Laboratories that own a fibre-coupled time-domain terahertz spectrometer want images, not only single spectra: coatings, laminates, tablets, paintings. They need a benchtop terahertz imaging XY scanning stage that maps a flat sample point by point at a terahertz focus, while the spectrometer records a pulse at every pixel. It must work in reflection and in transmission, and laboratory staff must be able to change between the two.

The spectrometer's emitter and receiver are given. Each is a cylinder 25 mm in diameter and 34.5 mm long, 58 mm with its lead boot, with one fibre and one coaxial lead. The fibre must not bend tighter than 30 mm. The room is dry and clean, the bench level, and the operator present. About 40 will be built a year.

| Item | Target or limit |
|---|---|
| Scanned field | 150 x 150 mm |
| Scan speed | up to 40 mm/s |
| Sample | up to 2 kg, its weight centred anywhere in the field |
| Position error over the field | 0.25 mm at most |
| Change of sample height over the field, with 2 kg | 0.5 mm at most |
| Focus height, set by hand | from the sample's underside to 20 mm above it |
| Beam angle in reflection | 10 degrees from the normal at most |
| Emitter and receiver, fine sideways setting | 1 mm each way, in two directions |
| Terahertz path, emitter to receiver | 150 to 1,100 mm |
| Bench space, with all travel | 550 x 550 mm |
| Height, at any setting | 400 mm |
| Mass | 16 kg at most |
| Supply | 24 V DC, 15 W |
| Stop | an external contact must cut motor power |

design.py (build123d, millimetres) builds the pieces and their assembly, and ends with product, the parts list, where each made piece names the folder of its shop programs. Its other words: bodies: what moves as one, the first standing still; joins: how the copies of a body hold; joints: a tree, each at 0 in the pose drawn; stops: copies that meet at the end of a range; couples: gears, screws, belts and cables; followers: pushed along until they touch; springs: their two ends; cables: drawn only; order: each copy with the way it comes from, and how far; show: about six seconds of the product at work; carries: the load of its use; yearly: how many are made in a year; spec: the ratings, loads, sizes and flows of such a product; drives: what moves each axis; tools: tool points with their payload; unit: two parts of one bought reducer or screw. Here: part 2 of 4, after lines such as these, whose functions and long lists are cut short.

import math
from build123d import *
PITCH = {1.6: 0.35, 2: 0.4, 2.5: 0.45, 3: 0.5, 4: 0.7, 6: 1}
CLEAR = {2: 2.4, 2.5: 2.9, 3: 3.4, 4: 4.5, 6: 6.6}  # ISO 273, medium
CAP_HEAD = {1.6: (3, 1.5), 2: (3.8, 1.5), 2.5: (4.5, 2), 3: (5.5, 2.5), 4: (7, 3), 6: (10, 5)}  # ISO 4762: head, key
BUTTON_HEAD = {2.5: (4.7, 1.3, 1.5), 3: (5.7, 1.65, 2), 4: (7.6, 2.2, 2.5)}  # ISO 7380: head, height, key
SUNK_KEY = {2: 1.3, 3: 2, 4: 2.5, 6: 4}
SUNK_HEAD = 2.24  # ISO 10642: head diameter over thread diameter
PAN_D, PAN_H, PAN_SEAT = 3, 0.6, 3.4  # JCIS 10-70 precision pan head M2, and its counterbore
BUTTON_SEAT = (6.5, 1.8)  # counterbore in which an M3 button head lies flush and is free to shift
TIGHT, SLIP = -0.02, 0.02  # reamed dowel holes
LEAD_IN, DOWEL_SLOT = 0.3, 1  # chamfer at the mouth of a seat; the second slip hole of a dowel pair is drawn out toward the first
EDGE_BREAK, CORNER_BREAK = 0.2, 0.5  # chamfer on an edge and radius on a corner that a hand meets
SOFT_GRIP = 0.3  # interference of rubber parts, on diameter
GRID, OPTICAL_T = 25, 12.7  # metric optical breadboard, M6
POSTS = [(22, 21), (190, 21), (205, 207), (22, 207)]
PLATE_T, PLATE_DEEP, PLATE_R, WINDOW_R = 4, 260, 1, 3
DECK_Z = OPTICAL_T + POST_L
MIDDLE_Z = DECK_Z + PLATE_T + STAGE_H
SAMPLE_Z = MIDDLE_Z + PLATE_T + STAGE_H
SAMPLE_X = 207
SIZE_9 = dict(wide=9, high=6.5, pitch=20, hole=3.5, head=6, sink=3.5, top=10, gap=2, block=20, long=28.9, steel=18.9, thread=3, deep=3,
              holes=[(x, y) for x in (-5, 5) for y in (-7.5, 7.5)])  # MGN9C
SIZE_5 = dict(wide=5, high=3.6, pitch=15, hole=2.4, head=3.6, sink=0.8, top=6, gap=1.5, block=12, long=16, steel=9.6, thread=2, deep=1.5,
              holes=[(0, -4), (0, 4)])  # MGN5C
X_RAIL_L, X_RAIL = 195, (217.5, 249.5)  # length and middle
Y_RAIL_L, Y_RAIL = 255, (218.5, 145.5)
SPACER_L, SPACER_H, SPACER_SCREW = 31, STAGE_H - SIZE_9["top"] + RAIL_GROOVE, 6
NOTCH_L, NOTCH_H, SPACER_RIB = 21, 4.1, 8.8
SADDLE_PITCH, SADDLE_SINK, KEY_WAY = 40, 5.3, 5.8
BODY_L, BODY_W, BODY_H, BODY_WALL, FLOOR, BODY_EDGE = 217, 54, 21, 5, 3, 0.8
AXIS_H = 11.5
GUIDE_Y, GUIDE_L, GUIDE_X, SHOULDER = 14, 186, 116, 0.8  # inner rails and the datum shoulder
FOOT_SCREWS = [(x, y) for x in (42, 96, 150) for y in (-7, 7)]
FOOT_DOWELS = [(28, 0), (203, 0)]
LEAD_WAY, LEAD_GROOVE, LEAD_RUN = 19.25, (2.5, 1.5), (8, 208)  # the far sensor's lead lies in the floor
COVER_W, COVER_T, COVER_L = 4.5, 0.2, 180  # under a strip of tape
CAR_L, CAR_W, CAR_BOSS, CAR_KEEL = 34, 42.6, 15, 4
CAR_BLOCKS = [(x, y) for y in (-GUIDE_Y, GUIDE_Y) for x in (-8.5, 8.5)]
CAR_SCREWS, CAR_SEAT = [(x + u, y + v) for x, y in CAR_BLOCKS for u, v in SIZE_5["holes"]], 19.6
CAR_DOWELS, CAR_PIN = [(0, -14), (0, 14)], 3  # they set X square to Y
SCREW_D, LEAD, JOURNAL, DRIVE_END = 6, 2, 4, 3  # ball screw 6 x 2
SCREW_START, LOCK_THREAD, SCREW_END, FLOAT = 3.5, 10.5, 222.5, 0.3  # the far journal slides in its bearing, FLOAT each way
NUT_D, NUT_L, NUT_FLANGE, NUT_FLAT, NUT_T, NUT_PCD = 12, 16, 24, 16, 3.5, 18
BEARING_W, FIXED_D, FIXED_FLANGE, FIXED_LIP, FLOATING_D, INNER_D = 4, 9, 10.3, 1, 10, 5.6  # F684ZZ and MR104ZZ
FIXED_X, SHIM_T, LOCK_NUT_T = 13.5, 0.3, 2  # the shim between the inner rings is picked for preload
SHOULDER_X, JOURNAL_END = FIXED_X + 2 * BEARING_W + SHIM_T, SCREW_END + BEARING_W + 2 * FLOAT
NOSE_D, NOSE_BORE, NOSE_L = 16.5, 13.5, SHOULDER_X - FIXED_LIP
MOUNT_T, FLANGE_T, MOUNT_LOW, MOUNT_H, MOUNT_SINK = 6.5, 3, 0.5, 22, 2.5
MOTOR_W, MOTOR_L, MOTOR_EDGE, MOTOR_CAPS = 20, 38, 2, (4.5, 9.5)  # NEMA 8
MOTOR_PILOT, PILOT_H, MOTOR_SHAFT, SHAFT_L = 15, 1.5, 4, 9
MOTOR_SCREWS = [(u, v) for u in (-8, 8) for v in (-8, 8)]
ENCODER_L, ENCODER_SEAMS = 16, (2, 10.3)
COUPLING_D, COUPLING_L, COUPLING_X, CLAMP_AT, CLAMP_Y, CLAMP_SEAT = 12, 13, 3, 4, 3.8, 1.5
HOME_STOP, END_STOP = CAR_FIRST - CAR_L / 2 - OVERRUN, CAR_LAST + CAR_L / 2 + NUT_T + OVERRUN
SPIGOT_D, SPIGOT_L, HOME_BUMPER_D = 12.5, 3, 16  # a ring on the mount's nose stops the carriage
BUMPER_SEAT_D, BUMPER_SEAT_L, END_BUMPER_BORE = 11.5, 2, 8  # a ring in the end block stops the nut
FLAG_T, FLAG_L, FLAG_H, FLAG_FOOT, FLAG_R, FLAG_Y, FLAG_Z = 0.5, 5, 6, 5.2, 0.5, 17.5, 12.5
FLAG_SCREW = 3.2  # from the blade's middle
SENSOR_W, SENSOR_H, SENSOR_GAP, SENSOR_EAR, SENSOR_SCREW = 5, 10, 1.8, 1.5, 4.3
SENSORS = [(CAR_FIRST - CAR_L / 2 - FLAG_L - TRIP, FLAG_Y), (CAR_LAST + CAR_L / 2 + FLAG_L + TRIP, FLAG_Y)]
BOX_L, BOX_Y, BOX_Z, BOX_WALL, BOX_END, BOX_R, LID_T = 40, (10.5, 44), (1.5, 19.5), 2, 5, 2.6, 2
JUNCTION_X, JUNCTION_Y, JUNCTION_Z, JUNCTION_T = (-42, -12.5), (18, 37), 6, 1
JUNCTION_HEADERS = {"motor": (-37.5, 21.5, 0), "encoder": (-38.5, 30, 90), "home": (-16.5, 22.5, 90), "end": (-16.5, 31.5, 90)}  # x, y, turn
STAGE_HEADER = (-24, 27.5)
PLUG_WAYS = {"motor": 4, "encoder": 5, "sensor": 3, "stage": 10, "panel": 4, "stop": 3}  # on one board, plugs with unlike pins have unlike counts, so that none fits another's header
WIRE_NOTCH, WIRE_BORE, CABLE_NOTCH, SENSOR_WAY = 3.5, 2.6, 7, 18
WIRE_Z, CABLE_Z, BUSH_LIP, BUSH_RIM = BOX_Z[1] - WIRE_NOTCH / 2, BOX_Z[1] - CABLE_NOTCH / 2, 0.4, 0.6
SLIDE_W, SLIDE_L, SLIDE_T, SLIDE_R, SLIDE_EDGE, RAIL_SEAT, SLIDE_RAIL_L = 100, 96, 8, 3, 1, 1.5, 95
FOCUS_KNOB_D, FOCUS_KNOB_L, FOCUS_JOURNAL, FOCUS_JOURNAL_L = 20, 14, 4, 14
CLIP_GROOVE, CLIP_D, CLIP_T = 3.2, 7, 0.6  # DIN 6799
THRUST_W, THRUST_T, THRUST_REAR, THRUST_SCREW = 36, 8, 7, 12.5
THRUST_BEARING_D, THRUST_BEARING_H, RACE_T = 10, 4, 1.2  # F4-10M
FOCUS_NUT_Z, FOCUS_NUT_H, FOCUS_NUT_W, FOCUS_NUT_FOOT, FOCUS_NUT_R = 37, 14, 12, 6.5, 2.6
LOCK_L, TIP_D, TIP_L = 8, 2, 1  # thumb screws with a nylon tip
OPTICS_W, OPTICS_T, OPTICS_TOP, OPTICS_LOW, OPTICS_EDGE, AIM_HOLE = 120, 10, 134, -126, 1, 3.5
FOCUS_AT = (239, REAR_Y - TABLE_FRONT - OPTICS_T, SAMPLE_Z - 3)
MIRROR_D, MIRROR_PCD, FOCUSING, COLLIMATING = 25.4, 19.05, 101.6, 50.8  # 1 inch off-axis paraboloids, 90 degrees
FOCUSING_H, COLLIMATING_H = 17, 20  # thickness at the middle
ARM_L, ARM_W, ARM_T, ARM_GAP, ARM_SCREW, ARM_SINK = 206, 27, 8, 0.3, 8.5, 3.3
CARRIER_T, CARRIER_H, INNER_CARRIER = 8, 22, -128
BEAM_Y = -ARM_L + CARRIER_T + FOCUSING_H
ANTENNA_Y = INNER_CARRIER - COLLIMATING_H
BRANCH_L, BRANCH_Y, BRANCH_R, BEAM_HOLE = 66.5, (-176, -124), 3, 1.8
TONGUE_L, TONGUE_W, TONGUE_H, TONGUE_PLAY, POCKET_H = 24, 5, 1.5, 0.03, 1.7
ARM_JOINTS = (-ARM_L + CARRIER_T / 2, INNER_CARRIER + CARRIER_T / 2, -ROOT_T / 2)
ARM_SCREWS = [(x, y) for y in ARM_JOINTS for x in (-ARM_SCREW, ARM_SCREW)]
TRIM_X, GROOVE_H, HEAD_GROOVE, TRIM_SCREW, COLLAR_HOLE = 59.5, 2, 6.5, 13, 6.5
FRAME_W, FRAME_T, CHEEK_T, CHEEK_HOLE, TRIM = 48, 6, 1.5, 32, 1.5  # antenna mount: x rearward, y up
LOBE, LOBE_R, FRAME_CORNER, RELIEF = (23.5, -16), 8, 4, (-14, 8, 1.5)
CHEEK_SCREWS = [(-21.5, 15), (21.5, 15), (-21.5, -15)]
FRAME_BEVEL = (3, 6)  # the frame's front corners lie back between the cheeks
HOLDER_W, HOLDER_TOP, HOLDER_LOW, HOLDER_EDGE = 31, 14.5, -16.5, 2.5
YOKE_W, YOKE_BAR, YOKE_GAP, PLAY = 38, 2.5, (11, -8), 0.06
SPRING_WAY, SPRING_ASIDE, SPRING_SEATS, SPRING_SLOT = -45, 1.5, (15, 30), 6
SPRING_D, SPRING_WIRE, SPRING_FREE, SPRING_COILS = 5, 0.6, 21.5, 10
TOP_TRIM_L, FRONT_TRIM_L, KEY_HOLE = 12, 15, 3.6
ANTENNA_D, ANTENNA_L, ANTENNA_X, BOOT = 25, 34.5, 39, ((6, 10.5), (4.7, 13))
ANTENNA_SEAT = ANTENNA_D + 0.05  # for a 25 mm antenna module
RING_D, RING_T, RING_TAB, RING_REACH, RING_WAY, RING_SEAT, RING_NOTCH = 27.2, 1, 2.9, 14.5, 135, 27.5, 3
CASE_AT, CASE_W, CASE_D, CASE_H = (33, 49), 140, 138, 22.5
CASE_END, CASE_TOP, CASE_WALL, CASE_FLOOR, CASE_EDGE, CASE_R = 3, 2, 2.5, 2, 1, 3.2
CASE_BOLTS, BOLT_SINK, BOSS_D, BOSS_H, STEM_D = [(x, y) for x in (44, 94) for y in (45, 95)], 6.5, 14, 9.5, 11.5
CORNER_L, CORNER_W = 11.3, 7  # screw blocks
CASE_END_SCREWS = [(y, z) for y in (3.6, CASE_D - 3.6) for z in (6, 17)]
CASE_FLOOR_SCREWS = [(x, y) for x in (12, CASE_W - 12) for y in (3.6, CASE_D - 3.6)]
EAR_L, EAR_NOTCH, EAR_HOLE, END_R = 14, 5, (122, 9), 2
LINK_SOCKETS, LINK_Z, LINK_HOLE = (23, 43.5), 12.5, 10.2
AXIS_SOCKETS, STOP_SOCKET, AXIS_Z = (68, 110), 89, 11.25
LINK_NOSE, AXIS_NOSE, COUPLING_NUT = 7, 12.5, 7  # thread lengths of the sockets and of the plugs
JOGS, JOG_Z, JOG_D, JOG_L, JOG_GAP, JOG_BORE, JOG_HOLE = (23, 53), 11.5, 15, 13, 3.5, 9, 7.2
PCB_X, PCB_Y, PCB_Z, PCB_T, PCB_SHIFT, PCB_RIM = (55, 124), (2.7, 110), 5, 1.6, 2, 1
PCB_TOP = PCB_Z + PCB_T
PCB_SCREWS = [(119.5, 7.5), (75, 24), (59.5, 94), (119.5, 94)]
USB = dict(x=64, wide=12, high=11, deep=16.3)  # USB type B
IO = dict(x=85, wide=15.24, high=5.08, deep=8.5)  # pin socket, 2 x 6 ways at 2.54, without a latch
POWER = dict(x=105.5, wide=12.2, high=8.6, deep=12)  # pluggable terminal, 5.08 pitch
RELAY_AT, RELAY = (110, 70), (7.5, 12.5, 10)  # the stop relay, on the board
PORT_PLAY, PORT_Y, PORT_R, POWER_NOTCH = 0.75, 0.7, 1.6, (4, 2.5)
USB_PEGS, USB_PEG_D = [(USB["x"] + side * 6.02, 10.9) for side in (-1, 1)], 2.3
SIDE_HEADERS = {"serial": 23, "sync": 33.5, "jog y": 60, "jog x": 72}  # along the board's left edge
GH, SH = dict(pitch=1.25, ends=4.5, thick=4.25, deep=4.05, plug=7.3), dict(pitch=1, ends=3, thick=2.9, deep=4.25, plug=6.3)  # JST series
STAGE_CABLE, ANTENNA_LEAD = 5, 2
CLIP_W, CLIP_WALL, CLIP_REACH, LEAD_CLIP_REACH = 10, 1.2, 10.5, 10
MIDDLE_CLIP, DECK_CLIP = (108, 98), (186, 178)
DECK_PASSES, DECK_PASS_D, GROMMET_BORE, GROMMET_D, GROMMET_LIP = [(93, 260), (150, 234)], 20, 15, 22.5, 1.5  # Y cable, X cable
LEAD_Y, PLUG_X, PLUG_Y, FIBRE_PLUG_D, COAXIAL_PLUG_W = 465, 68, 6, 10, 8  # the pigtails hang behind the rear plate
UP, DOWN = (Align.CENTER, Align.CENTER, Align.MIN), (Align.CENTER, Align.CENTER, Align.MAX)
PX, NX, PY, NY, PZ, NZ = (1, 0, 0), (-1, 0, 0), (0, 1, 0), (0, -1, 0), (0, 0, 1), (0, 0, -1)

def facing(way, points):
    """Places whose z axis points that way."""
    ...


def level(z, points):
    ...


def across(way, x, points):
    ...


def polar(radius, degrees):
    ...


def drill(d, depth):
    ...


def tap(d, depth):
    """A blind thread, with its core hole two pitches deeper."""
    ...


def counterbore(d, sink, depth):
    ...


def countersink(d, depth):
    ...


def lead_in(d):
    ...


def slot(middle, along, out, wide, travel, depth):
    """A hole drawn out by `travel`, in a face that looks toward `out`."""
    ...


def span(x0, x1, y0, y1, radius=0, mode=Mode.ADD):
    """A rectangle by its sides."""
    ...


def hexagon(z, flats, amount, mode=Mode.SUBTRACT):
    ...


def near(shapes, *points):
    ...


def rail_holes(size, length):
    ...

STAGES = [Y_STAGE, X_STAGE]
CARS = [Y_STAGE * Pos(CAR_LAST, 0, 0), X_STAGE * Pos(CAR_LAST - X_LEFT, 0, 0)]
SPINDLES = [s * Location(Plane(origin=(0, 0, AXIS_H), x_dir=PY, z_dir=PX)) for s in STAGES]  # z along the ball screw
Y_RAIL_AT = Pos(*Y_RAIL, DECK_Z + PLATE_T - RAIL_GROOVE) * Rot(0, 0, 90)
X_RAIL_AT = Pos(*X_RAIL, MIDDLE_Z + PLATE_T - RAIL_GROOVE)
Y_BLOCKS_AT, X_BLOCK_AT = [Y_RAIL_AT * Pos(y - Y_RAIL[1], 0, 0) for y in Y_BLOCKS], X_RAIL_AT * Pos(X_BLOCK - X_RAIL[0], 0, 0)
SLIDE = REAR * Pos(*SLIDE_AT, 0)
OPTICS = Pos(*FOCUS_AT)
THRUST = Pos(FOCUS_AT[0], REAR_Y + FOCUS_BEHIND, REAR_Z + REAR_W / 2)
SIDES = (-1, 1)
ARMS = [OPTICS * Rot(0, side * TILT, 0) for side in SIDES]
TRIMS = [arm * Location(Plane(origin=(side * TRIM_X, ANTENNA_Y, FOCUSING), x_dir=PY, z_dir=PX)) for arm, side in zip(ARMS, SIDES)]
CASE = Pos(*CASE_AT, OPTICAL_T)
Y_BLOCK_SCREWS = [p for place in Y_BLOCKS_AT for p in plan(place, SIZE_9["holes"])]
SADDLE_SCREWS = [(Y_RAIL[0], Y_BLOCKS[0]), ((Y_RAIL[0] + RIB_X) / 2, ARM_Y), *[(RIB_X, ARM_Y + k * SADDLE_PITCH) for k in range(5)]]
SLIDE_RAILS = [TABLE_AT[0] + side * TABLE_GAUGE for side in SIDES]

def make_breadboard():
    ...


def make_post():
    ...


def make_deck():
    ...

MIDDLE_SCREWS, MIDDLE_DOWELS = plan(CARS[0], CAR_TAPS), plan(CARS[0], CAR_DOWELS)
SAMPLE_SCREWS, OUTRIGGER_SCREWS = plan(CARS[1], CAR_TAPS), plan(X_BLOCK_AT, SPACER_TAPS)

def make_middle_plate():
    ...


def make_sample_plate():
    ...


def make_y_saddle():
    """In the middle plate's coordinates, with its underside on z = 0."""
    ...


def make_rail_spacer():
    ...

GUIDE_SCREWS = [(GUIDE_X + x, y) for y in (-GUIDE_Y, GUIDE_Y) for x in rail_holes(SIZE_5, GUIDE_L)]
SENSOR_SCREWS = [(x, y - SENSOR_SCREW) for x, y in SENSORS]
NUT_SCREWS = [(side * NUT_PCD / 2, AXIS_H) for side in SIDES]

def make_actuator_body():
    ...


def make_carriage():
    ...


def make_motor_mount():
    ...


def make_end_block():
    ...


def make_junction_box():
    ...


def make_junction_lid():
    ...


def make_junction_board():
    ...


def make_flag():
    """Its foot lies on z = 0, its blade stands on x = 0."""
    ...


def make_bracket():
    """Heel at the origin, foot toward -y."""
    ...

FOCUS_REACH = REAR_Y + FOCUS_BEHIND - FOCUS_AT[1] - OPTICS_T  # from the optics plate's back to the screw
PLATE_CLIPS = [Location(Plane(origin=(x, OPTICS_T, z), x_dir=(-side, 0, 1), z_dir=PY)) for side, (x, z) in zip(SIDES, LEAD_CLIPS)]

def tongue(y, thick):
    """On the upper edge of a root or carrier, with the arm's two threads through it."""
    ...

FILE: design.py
def make_right_arm():
    long = BRANCH_Y[1] - BRANCH_Y[0]
    with BuildPart() as arm:
        with BuildSketch() as outline:
            span(-ARM_W / 2, ARM_W / 2, -ARM_L, -ARM_GAP)
            span(0, BRANCH_L, *BRANCH_Y)
            fillet(near(outline.vertices(), *[(ARM_W / 2, y) for y in BRANCH_Y]), BRANCH_R)
            corners = [(side * ARM_W / 2, y) for side in SIDES for y in (-ARM_L, -ARM_GAP)] + [(BRANCH_L, y) for y in BRANCH_Y]
            fillet(near(outline.vertices(), *corners), CORNER_BREAK)
        extrude(amount=ARM_T)
        with Locations((TRIM_X, sum(BRANCH_Y) / 2, 0)):
            Box(FRAME_T + 2 * CHEEK_T + 0.2, long, GROOVE_H, align=UP, mode=Mode.SUBTRACT)
        with Locations((TRIM_X, sum(BRANCH_Y) / 2, ARM_T)):
            Box(HEAD_GROOVE + 0.5, long, GROOVE_H, align=DOWN, mode=Mode.SUBTRACT)
        with BuildSketch():
            with Locations(*[(0, y) for y in ARM_JOINTS]):
                SlotOverall(TONGUE_L + TONGUE_PLAY, TONGUE_W + TONGUE_PLAY)
        extrude(amount=POCKET_H, mode=Mode.SUBTRACT)
        with Locations(*level(ARM_T, ARM_SCREWS)):
            counterbore(3, ARM_SINK, ARM_T)
        with Locations(*level(ARM_T, [(TRIM_X, ANTENNA_Y + side * TRIM_SCREW) for side in SIDES])):
            drill(CLEAR[3], ARM_T)
        with Locations((TRIM_X, ANTENNA_Y, ARM_T)):
            drill(COLLAR_HOLE, ARM_T)
        with Locations((0, BEAM_Y, ARM_T)):
            drill(BEAM_HOLE, ARM_T)  # marks the beam
        chamfer(arm.edges().group_by(Axis.Z)[0] + arm.edges().group_by(Axis.Z)[-1], EDGE_BREAK)
    return arm.part


def make_left_arm():
    with BuildPart() as arm:
        add(make_right_arm())
        mirror(about=Plane.YZ, mode=Mode.REPLACE)
    return arm.part


MIRROR_SCREWS = [polar(MIRROR_PCD / 2, 90 + 120 * k) for k in range(3)]
INNER_HOLES = [polar(MIRROR_PCD / 2, 60 * k) for k in range(6)]  # the collimator turned to the left or to the right


def make_carrier(holes):
    with BuildPart() as carrier:
        with BuildSketch():
            Circle(ARM_W / 2)
            span(-ARM_W / 2, ARM_W / 2, 0, CARRIER_H)
        extrude(amount=CARRIER_T)
        with Locations(*level(CARRIER_T, holes)):
            countersink(3, CARRIER_T)
        tongue(CARRIER_H, CARRIER_T)
    return carrier.part


def make_front_carrier():
    return make_carrier(MIRROR_SCREWS)


def make_inner_carrier():
    return make_carrier(INNER_HOLES)


def mount_outline():
    half, (relief_from, relief_to, relief) = FRAME_W / 2, RELIEF
    with BuildSketch() as outline:
        Polygon((-half, -half), (relief_from, -half), (relief_from + 2 * relief, relief - half), (relief_to, relief - half), (relief_to + 2 * relief, -half),
                (LOBE[0], -half), (half, LOBE[1]), (half, half - FRAME_CORNER), (half - FRAME_CORNER, half), (-half, half), align=None)
        with Locations(LOBE):
            Circle(LOBE_R)
        fillet(near(outline.vertices(), (half, LOBE[1] + LOBE_R), (relief_from + 2 * relief, relief - half), (relief_to, relief - half)), 3.2)
    return outline.sketch


def spring_slot(start, end):
    with Locations(Rot(0, 0, SPRING_WAY) * Pos((start + end) / 2, SPRING_ASIDE)):
        RectangleRounded(end - start, SPRING_SLOT, 1, mode=Mode.SUBTRACT)


YOKE_TOP, YOKE_LOW, HOLDER_FACE = HOLDER_TOP + YOKE_BAR, HOLDER_LOW - YOKE_BAR, FRAME_T / 2 - PLAY


def make_mount_frame():
    with BuildPart() as frame:
        with BuildSketch():
            add(mount_outline())
            span(-YOKE_W / 2, YOKE_W / 2, YOKE_LOW - TRIM, YOKE_TOP + TRIM, 1.6, Mode.SUBTRACT)
            spring_slot(*SPRING_SEATS)
            for side in SIDES:
                with Locations((-FRAME_W / 2, side * FRAME_W / 2)):
                    Polygon(*[(0, 0), (0, -side * FRAME_BEVEL[1]), (FRAME_BEVEL[0], 0)][::side], align=None, mode=Mode.SUBTRACT)
            with Locations(*CHEEK_SCREWS):
                Circle(1, mode=Mode.SUBTRACT)
        extrude(amount=FRAME_T / 2, both=True)
        with Locations(*facing(PY, [(x, FRAME_W / 2, 0) for x in (-TRIM_SCREW, 0, TRIM_SCREW)]), *facing(NX, [(-FRAME_W / 2, 0, 0)])):
            drill(3, FRAME_W / 4)
        slot((0, -FRAME_W / 2, 0), PX, NY, KEY_HOLE, 2 * TRIM, FRAME_W / 4)  # a key reaches the antenna's set screw at any trim
    return frame.part


def make_mount_cheek():
    with BuildPart() as cheek:
        with BuildSketch():
            add(mount_outline())
            Circle(CHEEK_HOLE / 2, mode=Mode.SUBTRACT)
            with Locations(*CHEEK_SCREWS):
                Circle(1.1, mode=Mode.SUBTRACT)
        extrude(amount=CHEEK_T)
    return cheek.part


def make_yoke():
    with BuildPart() as yoke:
        with BuildSketch():
            span(-(YOKE_W - PLAY) / 2, (YOKE_W - PLAY) / 2, YOKE_LOW, YOKE_TOP, 2)
            span(-HOLDER_W / 2 - TRIM, HOLDER_W / 2 + TRIM, HOLDER_LOW - PLAY, HOLDER_TOP, 1.6, Mode.SUBTRACT)
            span(YOKE_GAP[0], YOKE_W, -YOKE_W, YOKE_GAP[1], mode=Mode.SUBTRACT)  # the spring passes here
        extrude(amount=HOLDER_FACE, both=True)
        with BuildSketch(Plane.YZ):
            SlotCenterToCenter(2 * TRIM + 0.2, CLEAR[3])
        extrude(amount=-YOKE_W, mode=Mode.SUBTRACT)
        slot((0, YOKE_LOW, 0), PX, NY, KEY_HOLE, 2 * TRIM, 2 * YOKE_BAR)
    return yoke.part


def make_antenna_holder(side):
    """The stop ring lies in its outer face."""
    with BuildPart() as holder:
        with BuildSketch() as outline:
            span(-HOLDER_W / 2, HOLDER_W / 2, HOLDER_LOW, HOLDER_TOP)
            chamfer(outline.vertices(), HOLDER_EDGE)
            with Locations(Rot(0, 0, SPRING_WAY) * Pos(SPRING_SEATS[0] + 2 + HOLDER_W / 2, 0)):
                Rectangle(HOLDER_W, HOLDER_W, mode=Mode.SUBTRACT)
            spring_slot(*SPRING_SEATS)
            Circle(ANTENNA_SEAT / 2, mode=Mode.SUBTRACT)
        extrude(amount=HOLDER_FACE, both=True)
        with Locations(*facing(NY, [(0, HOLDER_LOW, 0)])):
            drill(3, -HOLDER_LOW)
        outward = (0, 0, side)
        with Locations(*facing(outward, [(0, 0, side * HOLDER_FACE)])):
            drill(RING_SEAT, RING_T)
        slot((*polar(RING_REACH / 2, RING_WAY), side * HOLDER_FACE), (*polar(1, RING_WAY), 0), outward, RING_NOTCH, RING_REACH, RING_T)
        with Locations(*facing(outward, [(0, 0, side * (HOLDER_FACE - RING_T))])):
            lead_in(ANTENNA_SEAT)
    return holder.part


def make_left_antenna_holder():
    return make_antenna_holder(-1)


def make_right_antenna_holder():
    return make_antenna_holder(1)


def make_stop_ring():
    with BuildPart() as ring:
        with BuildSketch():
            Circle(RING_D / 2)
            with Locations(Rot(0, 0, RING_WAY)):
                span(0, RING_REACH, -RING_TAB / 2, RING_TAB / 2, LEAD_IN)
            Circle(ANTENNA_D / 2 + 0.05, mode=Mode.SUBTRACT)
        extrude(amount=RING_T)
    return ring.part


def make_trim_spring():
    with BuildPart() as spring:
        with BuildSketch():
            Circle(SPRING_D / 2)
            Circle(SPRING_D / 2 - SPRING_WIRE, mode=Mode.SUBTRACT)
        extrude(amount=SPRING_SEATS[1] - SPRING_SEATS[0])
    return spring.part


# ================================================================ controller
PORTS = [USB, IO, POWER]


def make_controller_case():
    left, right = CASE_END, CASE_W - CASE_END
    with BuildPart() as case:
        with BuildSketch(Plane.XY.offset(CASE_FLOOR)):
            span(left, right, 0, CASE_D)
        extrude(amount=CASE_H - CASE_FLOOR)
        chamfer(case.edges().filter_by(Axis.X).group_by(Axis.Z)[-1], CASE_EDGE)
        with BuildSketch(Plane.XY.offset(CASE_FLOOR)):
            span(left + CORNER_L, right - CORNER_L, CASE_WALL, CASE_D - CASE_WALL, CASE_R)
            span(left, right, CORNER_W, CASE_D - CORNER_W)
        extrude(amount=CASE_H - CASE_TOP - CASE_FLOOR, mode=Mode.SUBTRACT)
        with Locations(*level(CASE_H, CASE_BOLTS)):
            Cylinder(BOSS_D / 2, BOSS_H, align=DOWN)
            Cylinder(STEM_D / 2, CASE_H - CASE_FLOOR, align=DOWN)
            counterbore(6, BOLT_SINK, CASE_H)
        with BuildSketch(Plane.XZ):
            for port in PORTS:
                half = port["wide"] / 2 + PORT_PLAY
                span(port["x"] - half, port["x"] + half, PCB_TOP - PORT_PLAY, PCB_TOP + port["high"] + PORT_PLAY, PORT_R)
            span(POWER["x"] - POWER_NOTCH[0] / 2, POWER["x"] + POWER_NOTCH[0] / 2, PCB_TOP, PCB_TOP + POWER["high"] + PORT_PLAY + POWER_NOTCH[1], PORT_R)
            with Locations(*[(x, LINK_Z) for x in LINK_SOCKETS]):
                Circle(LINK_HOLE / 2)
        extrude(amount=-CASE_WALL, mode=Mode.SUBTRACT)
        with Locations(*facing(PY, [(x, CASE_D, AXIS_Z) for x in AXIS_SOCKETS])):
            drill(12.2, CASE_WALL)
        with Locations(*facing(PY, [(STOP_SOCKET, CASE_D, AXIS_Z)])):
            drill(8.2, CASE_WALL)
        with Locations(*across(NX, left, CASE_END_SCREWS), *across(PX, right, CASE_END_SCREWS)):
            tap(2.5, 5.8)
        with Locations(*facing(NZ, [(x, y, CASE_FLOOR) for x, y in CASE_FLOOR_SCREWS])):
            tap(2, 4.7)
    return case.part


def make_controller_floor():
    with BuildPart() as floor:
        with BuildSketch():
            span(CASE_END, CASE_W - CASE_END, 0, CASE_D)
            with Locations(*CASE_BOLTS):
                Circle(CLEAR[6] / 2, mode=Mode.SUBTRACT)
            with Locations(*PCB_SCREWS):
                Circle(4.2 / 2, mode=Mode.SUBTRACT)  # self-clinching standoffs M3
        extrude(amount=CASE_FLOOR)
        with Locations(*facing(NZ, [(x, y, 0) for x, y in CASE_FLOOR_SCREWS])):
            countersink(2, CASE_FLOOR)
    return floor.part


def make_left_end():
    with BuildPart() as end:
        with BuildSketch():
            span(-1, CASE_D + 1, 0.2, CASE_H, END_R)
            with Locations(*CASE_END_SCREWS):
                Circle(CLEAR[2.5] / 2, mode=Mode.SUBTRACT)
            with Locations(*[(y, JOG_Z) for y in JOGS]):
                Circle(JOG_HOLE / 2, mode=Mode.SUBTRACT)
        extrude(amount=CASE_END)
    return end.part


def make_right_end():
    with BuildPart() as end:
        with BuildSketch():
            span(-1, CASE_D + EAR_L, 0.2, CASE_H, END_R)
            with Locations((CASE_D + EAR_L, CASE_H / 2)):
                Circle(EAR_NOTCH, mode=Mode.SUBTRACT)
            with Locations(*CASE_END_SCREWS):
                Circle(CLEAR[2.5] / 2, mode=Mode.SUBTRACT)
            with Locations(EAR_HOLE):
                Circle(CLEAR[6] / 2, mode=Mode.SUBTRACT)
        extrude(amount=CASE_END)
    return end.part


PCB_BOSSES = [(x, y - PCB_SHIFT / 2) for x, y in CASE_BOLTS if x > PCB_X[0]]
PCB_BOSS_D = STEM_D + PCB_SHIFT + 0.5


def make_controller_board():
    with BuildPart() as board:
        with BuildSketch():
            span(*PCB_X, *PCB_Y, PLATE_R)
            with Locations(*PCB_SCREWS):
                Circle(3.2 / 2, mode=Mode.SUBTRACT)
            with Locations(*PCB_BOSSES):
                Circle(PCB_BOSS_D / 2, mode=Mode.SUBTRACT)
            with Locations(*USB_PEGS):
                Circle(USB_PEG_D / 2, mode=Mode.SUBTRACT)
        extrude(amount=PCB_T)
    return board.part


def make_jog_knob():
    with BuildPart() as knob:
        Cylinder(JOG_D / 2, JOG_L, align=UP)
        chamfer(knob.edges().filter_by(GeomType.CIRCLE), 0.5)
        with Locations(*facing(NZ, [(0, 0, 0)])):
            drill(6 + SLIP, JOG_BORE)
        with Locations(*facing(PY, [(0, JOG_D / 2, JOG_BORE / 2)])):
            drill(3, JOG_D / 2)
    return knob.part


# ================================================================ bought: fasteners
def shank(d, length):
    Cylinder(d / 2, length - 0.6 * PITCH[d], align=DOWN)
    with Locations((0, 0, -length)):
        Cone(d / 2 - 0.6 * PITCH[d], d / 2, 0.6 * PITCH[d], align=UP)


def make_cap_screw(d, length):
    head, key = CAP_HEAD[d]
    with BuildPart() as screw:
        Cylinder(head / 2, d, align=UP)
        chamfer(screw.edges().group_by(Axis.Z)[-1], 0.1 * d)
        shank(d, length)
        hexagon(0.45 * d, key, d)
    return screw.part


def make_button_screw(d, length):
    head, high, key = BUTTON_HEAD[d]
    with BuildPart() as screw:
        with BuildSketch(Plane.XZ):
            with BuildLine():
                Polyline((0.22 * head, high), (0, high), (0, 0), (head / 2, 0), (head / 2, 0.15 * high))
                RadiusArc((0.22 * head, high), (head / 2, 0.15 * high), 0.55 * head)
            make_face()
        revolve(axis=Axis.Z)
        shank(d, length)
        hexagon(0.4 * high, key, high)
    return screw.part


def make_sunk_screw(d, length):
    with BuildPart() as screw:
        Cone(d / 2, SUNK_HEAD * d / 2, (SUNK_HEAD - 1) * d / 2, align=DOWN)
        shank(d, length)
        hexagon(-0.44 * d, SUNK_KEY[d], d)
    return screw.part


def make_pan_screw(length):
    with BuildPart() as screw:
        Cylinder(PAN_D / 2, PAN_H, align=UP)
        shank(2, length)
        with Locations((0, 0, PAN_H)):
            Box(1.6, 0.4, 0.8, align=DOWN, mode=Mode.SUBTRACT)
            Box(0.4, 1.6, 0.8, align=DOWN, mode=Mode.SUBTRACT)
    return screw.part


def make_set_screw(d, length):
    with BuildPart() as screw:
        shank(d, length)
        hexagon(-0.39 * length, d / 2, length)
    return screw.part


def make_thumb_screw(length):
    """Knurled, with a collar, M3."""
    with BuildPart() as screw:
        with Locations((0, 0, 7.5)):
            Cylinder(6, 2.5, align=DOWN)
        chamfer(screw.edges().filter_by(GeomType.CIRCLE), 0.3)
        with Locations((0, 0, 6.25)), PolarLocations(6, 34):
            Box(0.4, 0.4, 2.5, rotation=(0, 0, 45), mode=Mode.SUBTRACT)
        Cylinder(3, 5, align=UP)
        shank(3, length)
    return screw.part


def make_screw_tip():
    with BuildPart() as tip:
        Cylinder(TIP_D / 2, TIP_L, align=DOWN)
        fillet(tip.edges().group_by(Axis.Z)[0], TIP_L / 3)
    return tip.part


def make_dowel(d, length):
    with BuildPart() as pin:
        Cylinder(d / 2, length, align=UP)
        chamfer(pin.edges().filter_by(GeomType.CIRCLE), 0.1 * d)
    return pin.part


def make_ring(bore, outside, thick):
    with BuildPart() as ring:
        with BuildSketch():
            Circle(outside / 2)
            Circle(bore / 2, mode=Mode.SUBTRACT)
        extrude(amount=thick)
    return ring.part


def make_nut(d, flats, thick):
    with BuildPart() as nut:
        with BuildSketch():
            RegularPolygon(flats / 2, 6, major_radius=False, rotation=30)
            Circle(d / 2, mode=Mode.SUBTRACT)
        extrude(amount=thick)
    return nut.part


def make_e_clip():
    with BuildPart() as clip:
        with BuildSketch():
            Circle(CLIP_D / 2)
            Circle(CLIP_GROOVE / 2, mode=Mode.SUBTRACT)
            span(0, CLIP_D, -1.35, 1.35, mode=Mode.SUBTRACT)
        extrude(amount=CLIP_T)
    return clip.part


def make_cable_clip(d, reach):
    """The cable runs along y over the origin, the screw stands at +x."""
    outer = d / 2 + CLIP_WALL
    with BuildPart() as clip:
        with BuildSketch(Plane.XZ):
            with Locations((0, outer)):
                Circle(outer)
            span(0, reach + CLIP_W / 2, 0, 2 * CLIP_WALL)
            with Locations((0, outer)):
                Circle(d / 2, mode=Mode.SUBTRACT)
        extrude(amount=CLIP_W / 2, both=True)
        with Locations((reach, 0, 2 * CLIP_WALL)):
            drill(4.4, 2 * CLIP_WALL)
    return clip.part


def make_slit_bush(bore, notch, wall):
    """It is slipped over its lead and pushed into a notch; x runs through the wall."""
    half = notch / 2
    with BuildPart() as bush:
        with BuildSketch(Plane.YZ):
            span(-half - BUSH_RIM, half + BUSH_RIM, -half - BUSH_RIM, half)
        extrude(amount=wall / 2 + BUSH_LIP, both=True)
        with BuildSketch(Plane.YZ):
            Rectangle(2 * notch, 2 * notch)
            Rectangle(notch, notch, mode=Mode.SUBTRACT)
        extrude(amount=wall / 2, both=True, mode=Mode.SUBTRACT)
        with BuildSketch(Plane.YZ):
            Circle(bore / 2)
            span(-0.1, 0.1, 0, notch)
        extrude(amount=wall, both=True, mode=Mode.SUBTRACT)
    return bush.part


def make_lead_cover():
    with BuildPart() as strip:
        Box(COVER_L, COVER_W, COVER_T, align=UP)
    return strip.part


def make_grommet():
    with BuildPart() as grommet:
        with BuildSketch(Plane.XZ):
            span(GROMMET_BORE / 2, GROMMET_D / 2, -GROMMET_LIP, PLATE_T + GROMMET_LIP, 0.6)
            span(DECK_PASS_D / 2, GROMMET_D, 0, PLATE_T, mode=Mode.SUBTRACT)
        revolve(axis=Axis.Z)
    return grommet.part


# ================================================================ bought: guides and drives
def rail_section(size, play):
    w, h = size["wide"] / 2 + play, size["high"]
    waist = w - 0.09 * size["wide"]
    half = [(w, -play), (w, h * 0.45), (waist, h * 0.58), (waist, h * 0.68), (w, h * 0.8), (w, h * 0.95 + play), (w - h * 0.05, h + play)]
    with BuildSketch(Plane.YZ) as section:
        Polygon(*half, *[(-y, z) for y, z in half[::-1]], align=None)
    return section.sketch


def make_rail(size, length):
    with BuildPart() as rail:
        extrude(rail_section(size, 0), amount=length / 2, both=True)
        with Locations(*level(size["high"], [(x, 0) for x in rail_holes(size, length)])):
            drill(size["hole"], size["high"])
            drill(size["head"], size["sink"])
    return rail.part


def make_rail_block(size):
    tall = size["top"] - size["gap"]
    with BuildPart() as block:
        with Locations((0, 0, size["gap"])):
            Box(size["steel"], size["block"], tall, align=UP)
            Box(size["long"], size["block"] * 0.97, tall * 0.95, align=UP)  # end caps and wipers
        extrude(rail_section(size, 0.1), amount=size["long"] / 2, both=True, mode=Mode.SUBTRACT)
        with Locations(*level(size["top"], size["holes"])):
            drill(size["thread"], size["deep"])
            drill(size["thread"] - PITCH[size["thread"]], size["deep"] + 0.5)
    return block.part


def make_ball_screw():
    steps = [(DRIVE_END, SCREW_START, LOCK_THREAD), (JOURNAL, LOCK_THREAD, SHOULDER_X), (SCREW_D, SHOULDER_X, SCREW_END), (JOURNAL - 0.01, SCREW_END, JOURNAL_END)]
    with BuildPart() as screw:
        for d, start, end in steps:
            with Locations((0, 0, start)):
                Cylinder(d / 2, end - start, align=UP)
        ends = screw.edges().filter_by(GeomType.CIRCLE).sort_by(Axis.Z)
        chamfer([ends[0], ends[-1], *[e for e in ends if e.radius > JOURNAL / 2 + 0.1]], 0.3)
        with Locations((0, 0, steps[-1][2])):
            drill(2, 6)
    return screw.part


def make_ball_nut():
    """The flange seats on z = 0, the body lies below."""
    with BuildPart() as nut:
        Cylinder(NUT_D / 2 - 0.01, NUT_L - NUT_T, align=DOWN)
        chamfer(nut.edges().group_by(Axis.Z)[0], 0.5)
        with BuildSketch():
            Circle(NUT_FLANGE / 2)
            Rectangle(NUT_FLANGE, NUT_FLAT, mode=Mode.INTERSECT)
        extrude(amount=NUT_T)
        with Locations(*level(NUT_T, [(y, 0) for y, _ in NUT_SCREWS])):
            drill(CLEAR[3], NUT_T)
        with Locations((0, 0, NUT_T)):
            drill(SCREW_D + 0.1, NUT_L)
    return nut.part


def make_outer_ring(d, flange=0):
    with BuildPart() as ring:
        Cylinder(d / 2, BEARING_W, align=UP)
        if flange:
            Cylinder(flange / 2, FIXED_LIP, align=UP)
        with Locations((0, 0, BEARING_W), *facing(NZ, [(0, 0, 0)])):
            drill(INNER_D + 0.1, BEARING_W)
            drill(d - 1.4, 0.3)  # the shields lie sunk
    return ring.part


def motor_length(top, long):
    with BuildSketch(Plane.XY.offset(top), mode=Mode.PRIVATE) as square:
        Rectangle(MOTOR_W, MOTOR_W)
        chamfer(square.vertices(), MOTOR_EDGE)
    return Solid.extrude(square.sketch.face(), (0, 0, -long))


def square_case(seams):
    """Lengths of a 20 mm square case, with a seam between them."""
    for top, bottom in zip(seams, seams[1:]):
        part = motor_length(-top, bottom - top)
        add(part.chamfer(0.25, None, part.edges().filter_by(Plane.XY)))


def make_motor_stator():
    with BuildPart() as stator:
        square_case((0, MOTOR_CAPS[0], MOTOR_L - MOTOR_CAPS[1], MOTOR_L))
        Cylinder(MOTOR_PILOT / 2 - 0.015, PILOT_H, align=UP)
        with Locations((0, 0, PILOT_H)):
            drill(MOTOR_SHAFT + 0.1, MOTOR_L + PILOT_H)
        with Locations((0, 0, -MOTOR_CAPS[0])):
            drill(10.2, MOTOR_L - sum(MOTOR_CAPS))
        with Locations(*MOTOR_SCREWS):
            drill(2, 2.5)
    return stator.part


def make_motor_rotor():
    with BuildPart() as rotor:
        with Locations((0, 0, SHAFT_L)):
            Cylinder(MOTOR_SHAFT / 2, SHAFT_L + MOTOR_L + 8.5, align=DOWN)
        chamfer(rotor.edges().filter_by(GeomType.CIRCLE), 0.3)
        with Locations((0, 0, -MOTOR_CAPS[0] - 0.1)):
            Cylinder(5, MOTOR_L - sum(MOTOR_CAPS) - 0.2, align=DOWN)
    return rotor.part


def make_encoder():
    with BuildPart() as encoder:
        square_case([MOTOR_L + z for z in (0, *ENCODER_SEAMS, ENCODER_L)])
        with Locations((0, 0, -MOTOR_L)):
            drill(MOTOR_SHAFT + 1, ENCODER_SEAMS[0])
        with Locations((0, 0, -MOTOR_L - ENCODER_SEAMS[0])):
            drill(16, ENCODER_SEAMS[1] - ENCODER_SEAMS[0])
    return encoder.part


def make_encoder_disc():
    with BuildPart() as disc:
        with Locations((0, 0, -MOTOR_L - 4)):
            Cylinder(7.3, 0.5, align=DOWN)
            Cylinder(3.5, 4, align=DOWN)
            drill(MOTOR_SHAFT, 4)
    return disc.part


CLAMP_SCREWS = [(CLAMP_Y, CLAMP_SEAT, side * CLAMP_AT) for side in SIDES]


def make_coupling():
    half = COUPLING_L / 2
    with BuildPart() as coupling:
        Cylinder(COUPLING_D / 2, COUPLING_L)
        with Locations(*facing(NZ, [(0, 0, -half)])):
            drill(MOTOR_SHAFT, half)
        with Locations((0, 0, half)):
            drill(DRIVE_END, half)
        for side in SIDES:
            with Locations((COUPLING_D / 4, 0, side * (half + 1.5) / 2)):
                Box(COUPLING_D / 2, 0.4, half - 1.5, mode=Mode.SUBTRACT)  # clamp slit
            with Locations((2, 0, side * 1.5), (-2, 0, side * 0.5)):
                Box(COUPLING_D - 1, COUPLING_D, 0.3, mode=Mode.SUBTRACT)  # flexure slits
        with Locations(*facing(NY, CLAMP_SCREWS)):
            drill(3.2, COUPLING_D / 2)
        with Locations(*facing(PY, CLAMP_SCREWS)):
            drill(1.8, CLAMP_SEAT)
            drill(1.6, COUPLING_D)
    return coupling.part


def make_limit_sensor():
    with BuildPart() as sensor:
        Box(SENSOR_W, SENSOR_W, SENSOR_H, align=UP)
        with Locations((0, 0, SENSOR_H)):
            Box(SENSOR_W, SENSOR_GAP, SENSOR_H / 2, align=DOWN, mode=Mode.SUBTRACT)
        with BuildSketch():
            span(-SENSOR_W / 2, SENSOR_W / 2, -SENSOR_SCREW - 1.9, 0)
            with Locations((0, -SENSOR_SCREW)):
                Circle(1.1, mode=Mode.SUBTRACT)
        extrude(amount=SENSOR_EAR)
    return sensor.part

# ================================================================ bought: optics
def make_mirror(focal, middle):
    """The back lies on z = 0; the face rises toward +y and throws the focus toward -y."""
    height = lambda y: middle - focal / 2 + (y + focal) ** 2 / (2 * focal)
    reach = MIRROR_D / 2 + 2
    with BuildPart() as mirror_body:
        Cylinder(MIRROR_D / 2, height(reach) - 1, align=UP)
        with BuildSketch(Plane.YZ):
            with BuildLine():
                Bezier((-reach, height(-reach)), (0, height(-reach) + reach * (focal - reach) / focal), (reach, height(reach)))
                Polyline((reach, height(reach)), (-reach, height(reach)), (-reach, height(-reach)))
            make_face()
        revolve(axis=Axis((0, -focal, 0), PZ), mode=Mode.SUBTRACT)
        with Locations(*facing(NZ, [(x, y, 0) for x, y in MIRROR_SCREWS])):
            drill(3, 9)
    return mirror_body.part


def make_antenna():
    with BuildPart() as antenna:
        Cylinder(ANTENNA_D / 2, ANTENNA_L, align=UP)
        chamfer(antenna.edges().filter_by(GeomType.CIRCLE), 1)
        with Locations(*facing(NZ, [(0, 0, 0)])):
            drill(15, 6)
        start = ANTENNA_L
        for d, long in BOOT:
            with Locations((0, 0, start)):
                Cylinder(d / 2, long, align=UP)
            start += long
    return antenna.part


def make_silicon_lens():
    with BuildPart() as lens:
        with Locations((0, 0, 6)):
            Sphere(5, arc_size2=0, align=DOWN)
    return lens.part


# ================================================================ bought: electrics
def make_panel_socket(thread, nose, flange):
    """A round socket fitted from behind: its flange bears on z = 0."""
    insert = thread / 2 - 2.3
    with BuildPart() as socket:
        Cylinder(flange / 2, 2, align=DOWN)
        Cylinder(thread / 2 - 1, 8, align=DOWN)
        Cylinder(thread / 2, nose, align=UP)
        with BuildSketch(Plane.XY.offset(nose)):
            Circle(thread / 2 - 1)
            Circle(insert, mode=Mode.SUBTRACT)
            with PolarLocations(0.6 * insert, 4, 45):
                Circle(insert / 5.4)
            span(-0.45, 0.45, 0.85 * insert, insert + 0.3)  # key
        extrude(amount=-5, mode=Mode.SUBTRACT)
    return socket.part


def make_bridging_plug():
    """M8; its coupling nut begins at z = 0."""
    with BuildPart() as plug:
        Cylinder(5, 11, align=UP)
        Cylinder(4.5, 22, align=UP)
        with Locations(*facing(NZ, [(0, 0, 0)])):
            drill(8, COUPLING_NUT)
    return plug.part


def make_fibre_plug():
    """FC/APC; the lead enters at z = 0."""
    with BuildPart() as plug:
        Cone(1.5, 3, 22, align=UP)
        with Locations((0, 0, 22)):
            Cylinder(FIBRE_PLUG_D / 2, 10, align=UP)
            Cylinder(1.25, 13, align=UP)
    return plug.part


def make_coaxial_plug():
    """SMA; the lead enters at z = 0."""
    with BuildPart() as plug:
        Cylinder(2, 10, align=UP)
        hexagon(10, COAXIAL_PLUG_W, 8, Mode.ADD)
        with Locations((0, 0, 18)):
            drill(5.5, 4)
    return plug.part


def make_axis_plug():
    """M12 cable plug; its coupling nut begins at z = 0."""
    with BuildPart() as plug:
        Cylinder(7.5, 11, align=UP)
        Cylinder(6.5, 26, align=UP)
        with Locations((0, 0, 26)):
            Cone(5, 3.5, 10, align=UP)
        with Locations(*facing(NZ, [(0, 0, 0)])):
            drill(12, COUPLING_NUT)
    return plug.part


def port_shell(port):
    Box(port["wide"], port["deep"], port["high"], align=(Align.CENTER, Align.MIN, Align.MIN))


def make_usb_socket():
    with BuildPart() as socket:
        port_shell(USB)
        with BuildSketch(Plane.XZ) as mouth:
            span(-4.2, 4.2, 1.6, 9.4)
            chamfer(mouth.vertices().group_by(Axis.Y)[-1], 1.4)
            span(-2.8, 2.8, 3.9, 7, mode=Mode.SUBTRACT)
        extrude(amount=-9, mode=Mode.SUBTRACT)
    return socket.part


def make_io_socket():
    with BuildPart() as socket:
        port_shell(IO)
        with BuildSketch(Plane.XZ):
            with Locations((0, IO["high"] / 2)):
                with Locations(*GridLocations(2.54, 2.54, 6, 2).local_locations[:-1]):  # the last way is blocked, as a key
                    Rectangle(1.1, 1.1)
        extrude(amount=-7, mode=Mode.SUBTRACT)
    return socket.part


def make_power_terminal():
    with BuildPart() as terminal:
        port_shell(POWER)
        with BuildSketch(Plane.XZ):
            span(1 - POWER["wide"] / 2, POWER["wide"] / 2 - 1, 1.2, POWER["high"] - 1.2, 1)
            with Locations((0, POWER["high"] / 2)), GridLocations(5.08, 1, 2, 1):
                Rectangle(1, 1, mode=Mode.SUBTRACT)
        extrude(amount=-8, mode=Mode.SUBTRACT)
    return terminal.part


def make_stop_relay():
    with BuildPart() as relay:
        Box(*RELAY, align=UP)
    return relay.part


def header_width(series, ways):
    return series["pitch"] * (ways - 1) + series["ends"]


def make_header(series, ways):
    """A keyed wire-to-board header; its plug comes from +z."""
    with BuildPart() as header:
        Box(header_width(series, ways), series["thick"], series["deep"], align=UP)
        with Locations((0, 0, series["deep"])):
            Box(header_width(series, ways) - 1.6, series["thick"] - 1, series["deep"] - 1, align=DOWN, mode=Mode.SUBTRACT)
    return header.part


def make_header_plug(series, ways):
    with BuildPart() as plug:
        with Locations((0, 0, 1)):
            Box(header_width(series, ways) - 1.6, series["thick"] - 1, series["plug"] - 1, align=UP)
        with Locations((0, 0, series["plug"])):
            Box(header_width(series, ways), series["thick"] - 1, 1, align=DOWN)  # finger grip
    return plug.part


def make_jog_encoder():
    """EC11; it bears on z = 0, with an M7 x 0.75 bush."""
    with BuildPart() as encoder:
        Box(12, 12, 6.5, align=DOWN)
        Cylinder(3.5, CASE_END + 3, align=UP)
        with Locations((0, 0, CASE_END + 3)):
            drill(6.05, CASE_END + 7)
    return encoder.part


def make_jog_shaft():
    with BuildPart() as shaft:
        with Locations((0, 0, -4)):
            Cylinder(3, 18.5, align=UP)
        with Locations((0, 3, CASE_END + JOG_GAP + 1)):
            Box(6, 3, 10, align=UP, mode=Mode.SUBTRACT)  # flat for the knob's screw
    return shaft.part


# ================================================================ places of the small parts
def on(places, spots):
    return [place * s for place in places for s in spots]


FLAGS = [Location(Plane(origin=(side * CAR_L / 2, FLAG_Y, FLAG_Z), x_dir=PY, z_dir=(side, 0, 0))) for side in SIDES]
MOTORS = on(SPINDLES, [Pos(0, 0, -MOUNT_T)])
COUPLINGS = on(SPINDLES, [Pos(0, 0, COUPLING_X)])
NUTS = on(CARS, [Location(Plane(origin=(CAR_L / 2, 0, AXIS_H), x_dir=PY, z_dir=PX))])
FIXED_BEARINGS = on(SPINDLES, [Pos(0, 0, FIXED_X), Pos(0, 0, SHOULDER_X) * Rot(180, 0, 0)])
FLOATING_BEARINGS = on(SPINDLES, [Pos(0, 0, SCREW_END + FLOAT)])
WIRE_HEADERS = [Pos(x, y, JUNCTION_Z + JUNCTION_T) * Rot(0, 0, turn) for x, y, turn in JUNCTION_HEADERS.values()]
STAGE_HEADERS = on(STAGES, [Pos(*STAGE_HEADER, JUNCTION_Z + JUNCTION_T) * Rot(0, 0, 90)])
SLIDE_RAILS_AT = [SLIDE * Pos(x, 0, SLIDE_T - RAIL_SEAT) * Rot(0, 0, 90) for x in SLIDE_RAILS]
FOCUS_SCREW = THRUST * Pos(0, 0, THRUST_T + THRUST_BEARING_H)
FOCUS_NUT = OPTICS * Pos(0, OPTICS_T + FOCUS_REACH, FOCUS_NUT_Z)
LOCK = THRUST * facing(PY, [(0, FOCUS_JOURNAL / 2 + TIP_L + LOCK_L, THRUST_T / 2)])[0]
UPRIGHT = Rot(90, 0, 0)
CARRIERS = on(ARMS, [Pos(0, CARRIER_T - ARM_L, FOCUSING) * UPRIGHT, Pos(0, INNER_CARRIER, FOCUSING) * Rot(0, 0, 180) * UPRIGHT])
FOCUSING_MIRRORS = on(ARMS, [Location(Plane(origin=(0, CARRIER_T - ARM_L, FOCUSING), x_dir=NX, z_dir=PY))])
COLLIMATORS = [arm * Location(Plane(origin=(0, INNER_CARRIER, FOCUSING), x_dir=(0, 0, side), z_dir=NY)) for arm, side in zip(ARMS, SIDES)]
MIRRORS = [place for pair in zip(FOCUSING_MIRRORS, COLLIMATORS) for place in pair]
ANTENNAS = [arm * facing((side, 0, 0), [(side * ANTENNA_X, ANTENNA_Y, FOCUSING)])[0] for arm, side in zip(ARMS, SIDES)]
SPRINGS = on(TRIMS, [Rot(0, 0, SPRING_WAY) * facing(PX, [(SPRING_SEATS[0], SPRING_ASIDE, 0)])[0]])
TOP_TRIMS = on(TRIMS, facing(PY, [(0, YOKE_TOP + TOP_TRIM_L, 0)]))
FRONT_TRIMS = on(TRIMS, facing(NX, [(-HOLDER_W / 2 - TIP_L - FRONT_TRIM_L, 0, 0)]))
STOP_RINGS = [trim * Pos(0, 0, side * (HOLDER_FACE - RING_T / 2) - RING_T / 2) for trim, side in zip(TRIMS, SIDES)]
STAGE_CLIPS = [Pos(*MIDDLE_CLIP, MIDDLE_Z) * Rot(0, 180, 0), Pos(*DECK_CLIP, DECK_Z + PLATE_T)]
LEAD_CLIPS_AT = on([OPTICS], PLATE_CLIPS)
FIBRE_PLUGS, COAXIAL_PLUGS = ([Location(Plane(origin=(FOCUS_AT[0] + side * PLUG_X, LEAD_Y + lane * PLUG_Y, z), x_dir=PY, z_dir=(side, 0, 0))) for side in SIDES]
                              for lane, z in zip(SIDES, (FIBRE_PLUG_D / 2, COAXIAL_PLUG_W / 2)))
END_PLANE = Location(Plane(origin=(0, 0, 0), x_dir=PY, z_dir=PX))
LINKS = on([CASE], [Pos(x, CASE_WALL, LINK_Z) * UPRIGHT for x in LINK_SOCKETS])
AXIS_PORTS = on([CASE], [Pos(x, CASE_D - CASE_WALL, AXIS_Z) * Rot(0, 0, 180) * UPRIGHT for x in AXIS_SOCKETS])
STOP_PORT = CASE * Pos(STOP_SOCKET, CASE_D - CASE_WALL, AXIS_Z) * Rot(0, 0, 180) * UPRIGHT
JOGS_AT = on([CASE], [Location(Plane(origin=(CASE_END, y, JOG_Z), x_dir=NY, z_dir=NX)) for y in JOGS])
HEADER_Z = PCB_TOP + GH["thick"] / 2
CASE_HEADERS = on([CASE], [Location(Plane(origin=(PCB_X[0] + PCB_RIM + GH["deep"], y, HEADER_Z), x_dir=NY, z_dir=NX)) for y in SIDE_HEADERS.values()])
*AXIS_HEADERS, STOP_HEADER = on([CASE], [Location(Plane(origin=(x, PCB_Y[1] - PCB_RIM - GH["deep"], HEADER_Z), x_dir=NX, z_dir=PY)) for x in (*AXIS_SOCKETS, STOP_SOCKET)])

if __name__ == "__main__":
    body, carriage, mount, end_block = make_actuator_body(), make_carriage(), make_motor_mount(), make_end_block()
    box, lid, junction, flag = make_junction_box(), make_junction_lid(), make_junction_board(), make_flag()
    post, bracket, knob = make_post(), make_bracket(), make_jog_knob()
    front_carrier, inner_carrier = make_front_carrier(), make_inner_carrier()
    frame, cheek, yoke, stop_ring, spring = make_mount_frame(), make_mount_cheek(), make_yoke(), make_stop_ring(), make_trim_spring()
    guide, guide_block, block = make_rail(SIZE_5, GUIDE_L), make_rail_block(SIZE_5), make_rail_block(SIZE_9)
    slide_rail, ball_screw, ball_nut, coupling = make_rail(SIZE_9, SLIDE_RAIL_L), make_ball_screw(), make_ball_nut(), make_coupling()
    stator, rotor, encoder, disc, sensor = make_motor_stator(), make_motor_rotor(), make_encoder(), make_encoder_disc(), make_limit_sensor()
    fixed_ring, floating_ring, inner_ring = make_outer_ring(FIXED_D, FIXED_FLANGE), make_outer_ring(FLOATING_D), make_ring(JOURNAL, INNER_D, BEARING_W)
    focusing, collimating = make_mirror(FOCUSING, FOCUSING_H), make_mirror(COLLIMATING, COLLIMATING_H)
    antenna, lens, fibre_plug, coaxial_plug = make_antenna(), make_silicon_lens(), make_fibre_plug(), make_coaxial_plug()
    link_socket, axis_socket, axis_plug = make_panel_socket(10, LINK_NOSE, 13), make_panel_socket(12, AXIS_NOSE, 16), make_axis_plug()
    cap = {size: make_cap_screw(*size) for size in [(1.6, 5), (2, 5), (2, 12), (2.5, 8), (3, 6), (3, 8), (3, 10), (3, 12), (4, 12), (4, 16), (6, 16), (6, 25)]}
    sunk = {size: make_sunk_screw(*size) for size in [(2, 6), (3, 6), (3, 8), (3, 16), (4, 12), (6, 20)]}
    button = {size: make_button_screw(*size) for size in [(2.5, 8), (3, 6), (3, 8), (4, 6)]}
    pan = {length: make_pan_screw(length) for length in (4, 5, 6)}
    thumb = {length: make_thumb_screw(length) for length in (LOCK_L, TOP_TRIM_L, FRONT_TRIM_L)}
    dowel = {size: make_dowel(*size) for size in [(2, 8), (3, 6), (3, 10), (4, 12)]}
    grub, stud, screw_tip, cover = make_set_screw(3, 4), make_set_screw(6, 20), make_screw_tip(), make_lead_cover()
    series_of = {"motor": SH, "encoder": SH, "sensor": SH, "stage": GH, "panel": GH, "stop": GH}
    header, plug = ({name: make(series, PLUG_WAYS[name]) for name, series in series_of.items()} for make in (make_header, make_header_plug))
    shim, standoff = make_ring(JOURNAL, INNER_D, SHIM_T), make_ring(3, 4.2, PCB_Z)
    home_bumper = make_ring(SPIGOT_D - SOFT_GRIP, HOME_BUMPER_D, HOME_STOP - NOSE_L + SPIGOT_L)
    end_bumper = make_ring(END_BUMPER_BORE, BUMPER_SEAT_D + SOFT_GRIP, BODY_L + BUMPER_SEAT_L - END_STOP)
    lock_nut, socket_nut, axis_nut, jog_nut = make_nut(JOURNAL, 7, LOCK_NUT_T), make_nut(10, 12, 2.5), make_nut(12, 15, 2.5), make_nut(7, 10, 2)
    end_washer, link_washer, jog_washer = make_ring(2.2, 5, 0.3), make_ring(10.2, 16, 0.5), make_ring(7.2, 17, 1)
    stage_clip, lead_clip = make_cable_clip(STAGE_CABLE, CLIP_REACH), make_cable_clip(2 * ANTENNA_LEAD, LEAD_CLIP_REACH)
    jog_encoder, jog_shaft = make_jog_encoder(), make_jog_shaft()
    wall_bush, long_bush = (make_slit_bush(WIRE_BORE, WIRE_NOTCH, wall) for wall in (BOX_WALL, MOUNT_T + BOX_END))
    cable_bush, grommet = make_slit_bush(STAGE_CABLE, CABLE_NOTCH, BOX_WALL), make_grommet()
    rail_seat = SIZE_9["high"] - SIZE_9["sink"]

    assembly = Compound(children=[
        Pos(0, 0, 0) * make_breadboard(),  # Breadboard-1
        *[p * stud for p in level(OPTICAL_T + 10, POSTS)],  # Post stud
        *[p * post for p in level(OPTICAL_T, POSTS)],  # Post
        Pos(0, 0, DECK_Z) * make_deck(),  # Deck-1
        *[p * sunk[4, 12] for p in level(DECK_Z + PLATE_T, POSTS)],  # Deck screw
        Pos(0, 0, MIDDLE_Z) * make_middle_plate(),  # Middle plate-1
        Pos(SAMPLE_X, 0, SAMPLE_Z) * make_sample_plate(),  # Sample plate-1
        *[p * sunk[3, 8] for p in level(SAMPLE_Z + PLATE_T, SAMPLE_SCREWS)],  # Plate screw
        *[p * button[3, 6] for p in level(MIDDLE_Z + PLATE_T - BUTTON_SEAT[1], MIDDLE_SCREWS)],  # Middle plate screw
        *[p * button[3, 6] for p in level(SAMPLE_Z + PLATE_T - BUTTON_SEAT[1], OUTRIGGER_SCREWS)],  # Outrigger screw
        *[p * dowel[3, 6] for p in level(MIDDLE_Z - CAR_PIN, MIDDLE_DOWELS)],  # Carriage dowel
        Y_RAIL_AT * make_rail(SIZE_9, Y_RAIL_L),  # Y rail-1
        X_RAIL_AT * make_rail(SIZE_9, X_RAIL_L),  # X rail-1
        *[Y_RAIL_AT * Pos(x, 0, rail_seat) * cap[3, 6] for x in rail_holes(SIZE_9, Y_RAIL_L)],  # Y rail screw
        *[X_RAIL_AT * Pos(x, 0, rail_seat) * cap[3, 6] for x in rail_holes(SIZE_9, X_RAIL_L)],  # X rail screw
        *[p * block for p in Y_BLOCKS_AT],  # Y rail block
        Pos(0, 0, MIDDLE_Z - SPACER_H) * make_y_saddle(),  # Y saddle-1
        *[p * cap[3, 12] for p in facing(NZ, [(x, y, MIDDLE_Z - SPACER_H + SADDLE_SINK) for x, y in SADDLE_SCREWS])],  # Saddle screw
        *[p * cap[3, 12] for p in level(MIDDLE_Z - NOTCH_H, Y_BLOCK_SCREWS)],  # Y block screw
        X_BLOCK_AT * block,  # X rail block-1
        X_BLOCK_AT * Pos(0, 0, SIZE_9["top"]) * make_rail_spacer(),  # Rail spacer-1
        *[X_BLOCK_AT * p * cap[3, 12] for p in level(SIZE_9["top"] + SPACER_H - NOTCH_H, SIZE_9["holes"])],  # Spacer screw
        *[p * stage_clip for p in STAGE_CLIPS],  # Stage cable clip
        *[p * lead_clip for p in LEAD_CLIPS_AT],  # Antenna lead clip
        *[p * Pos(0, 0, 2 * CLIP_WALL) * button[4, 6] for p in on(STAGE_CLIPS, [Pos(CLIP_REACH, 0)]) + on(LEAD_CLIPS_AT, [Pos(LEAD_CLIP_REACH, 0)])],  # Clip screw
        *[p * grommet for p in level(DECK_Z, DECK_PASSES)],  # Deck grommet

        *[p * body for p in STAGES],  # Actuator body
        *[p * sunk[3, 6] for p in on(STAGES, level(FLOOR, FOOT_SCREWS))],  # Foot screw
        *[p * dowel[3, 6] for p in on(STAGES, level(-PLATE_T, FOOT_DOWELS))],  # Foot dowel
        *[p * Pos(GUIDE_X, LEAD_WAY, FLOOR) * cover for p in STAGES],  # Lead cover
        *[p * guide for p in on(STAGES, level(FLOOR, [(GUIDE_X, side * GUIDE_Y) for side in SIDES]))],  # Guide rail
        *[p * pan[5] for p in on(STAGES, level(FLOOR + SIZE_5["high"] - SIZE_5["sink"], GUIDE_SCREWS))],  # Guide screw
        *[p * guide_block for p in on(CARS, level(FLOOR, CAR_BLOCKS))],  # Guide block
        *[p * carriage for p in CARS],  # Carriage
        *[p * cap[2, 12] for p in on(CARS, level(CAR_SEAT, CAR_SCREWS))],  # Carriage screw, thread lock
        *[p * flag for p in on(CARS, FLAGS)],  # Flag
        *[p * Pos(-FLAG_SCREW, 0, FLAG_T) * pan[4] for p in on(CARS, FLAGS)],  # Flag screw, thread lock
        *[p * sensor for p in on(STAGES, level(FLOOR, SENSORS))],  # Limit sensor
        *[p * pan[4] for p in on(STAGES, level(FLOOR + SENSOR_EAR, SENSOR_SCREWS))],  # Sensor screw
        *[p * Pos(0, 0, NOSE_L - SPIGOT_L) * home_bumper for p in SPINDLES],  # Home bumper
        *[p * Pos(0, 0, END_STOP) * end_bumper for p in SPINDLES],  # End bumper
        *[p * ball_screw for p in SPINDLES],  # Ball screw
        *[p * ball_nut for p in NUTS],  # Ball nut
        *[p * cap[3, 8] for p in on(CARS, across(PX, CAR_L / 2 + NUT_T, NUT_SCREWS))],  # Nut screw
        *[p * mount for p in STAGES],  # Motor mount
        *[p * fixed_ring for p in FIXED_BEARINGS],  # Fixed bearing outer ring
        *[p * inner_ring for p in FIXED_BEARINGS],  # Fixed bearing inner ring
        *[p * shim for p in on(SPINDLES, [Pos(0, 0, FIXED_X - SHIM_T), Pos(0, 0, FIXED_X + BEARING_W)])],  # Preload shim
        *[p * Pos(0, 0, FIXED_X - SHIM_T - LOCK_NUT_T) * lock_nut for p in SPINDLES],  # Lock nut, thread lock
        *[p * coupling for p in COUPLINGS],  # Coupling
        *[p * cap[1.6, 5] for p in on(COUPLINGS, facing(PY, CLAMP_SCREWS))],  # Coupling screw
        *[p * stator for p in MOTORS],  # Motor stator
        *[p * rotor for p in MOTORS],  # Motor rotor
        *[p * encoder for p in MOTORS],  # Motor encoder
        *[p * disc for p in MOTORS],  # Encoder disc
        *[p * pan[6] for p in on(SPINDLES, level(-MOUNT_SINK, MOTOR_SCREWS))],  # Motor screw, thread lock
        *[p * floating_ring for p in FLOATING_BEARINGS],  # Floating bearing outer ring
        *[p * inner_ring for p in FLOATING_BEARINGS],  # Floating bearing inner ring
        *[p * Pos(0, 0, JOURNAL_END) * end_washer for p in SPINDLES],  # Journal washer
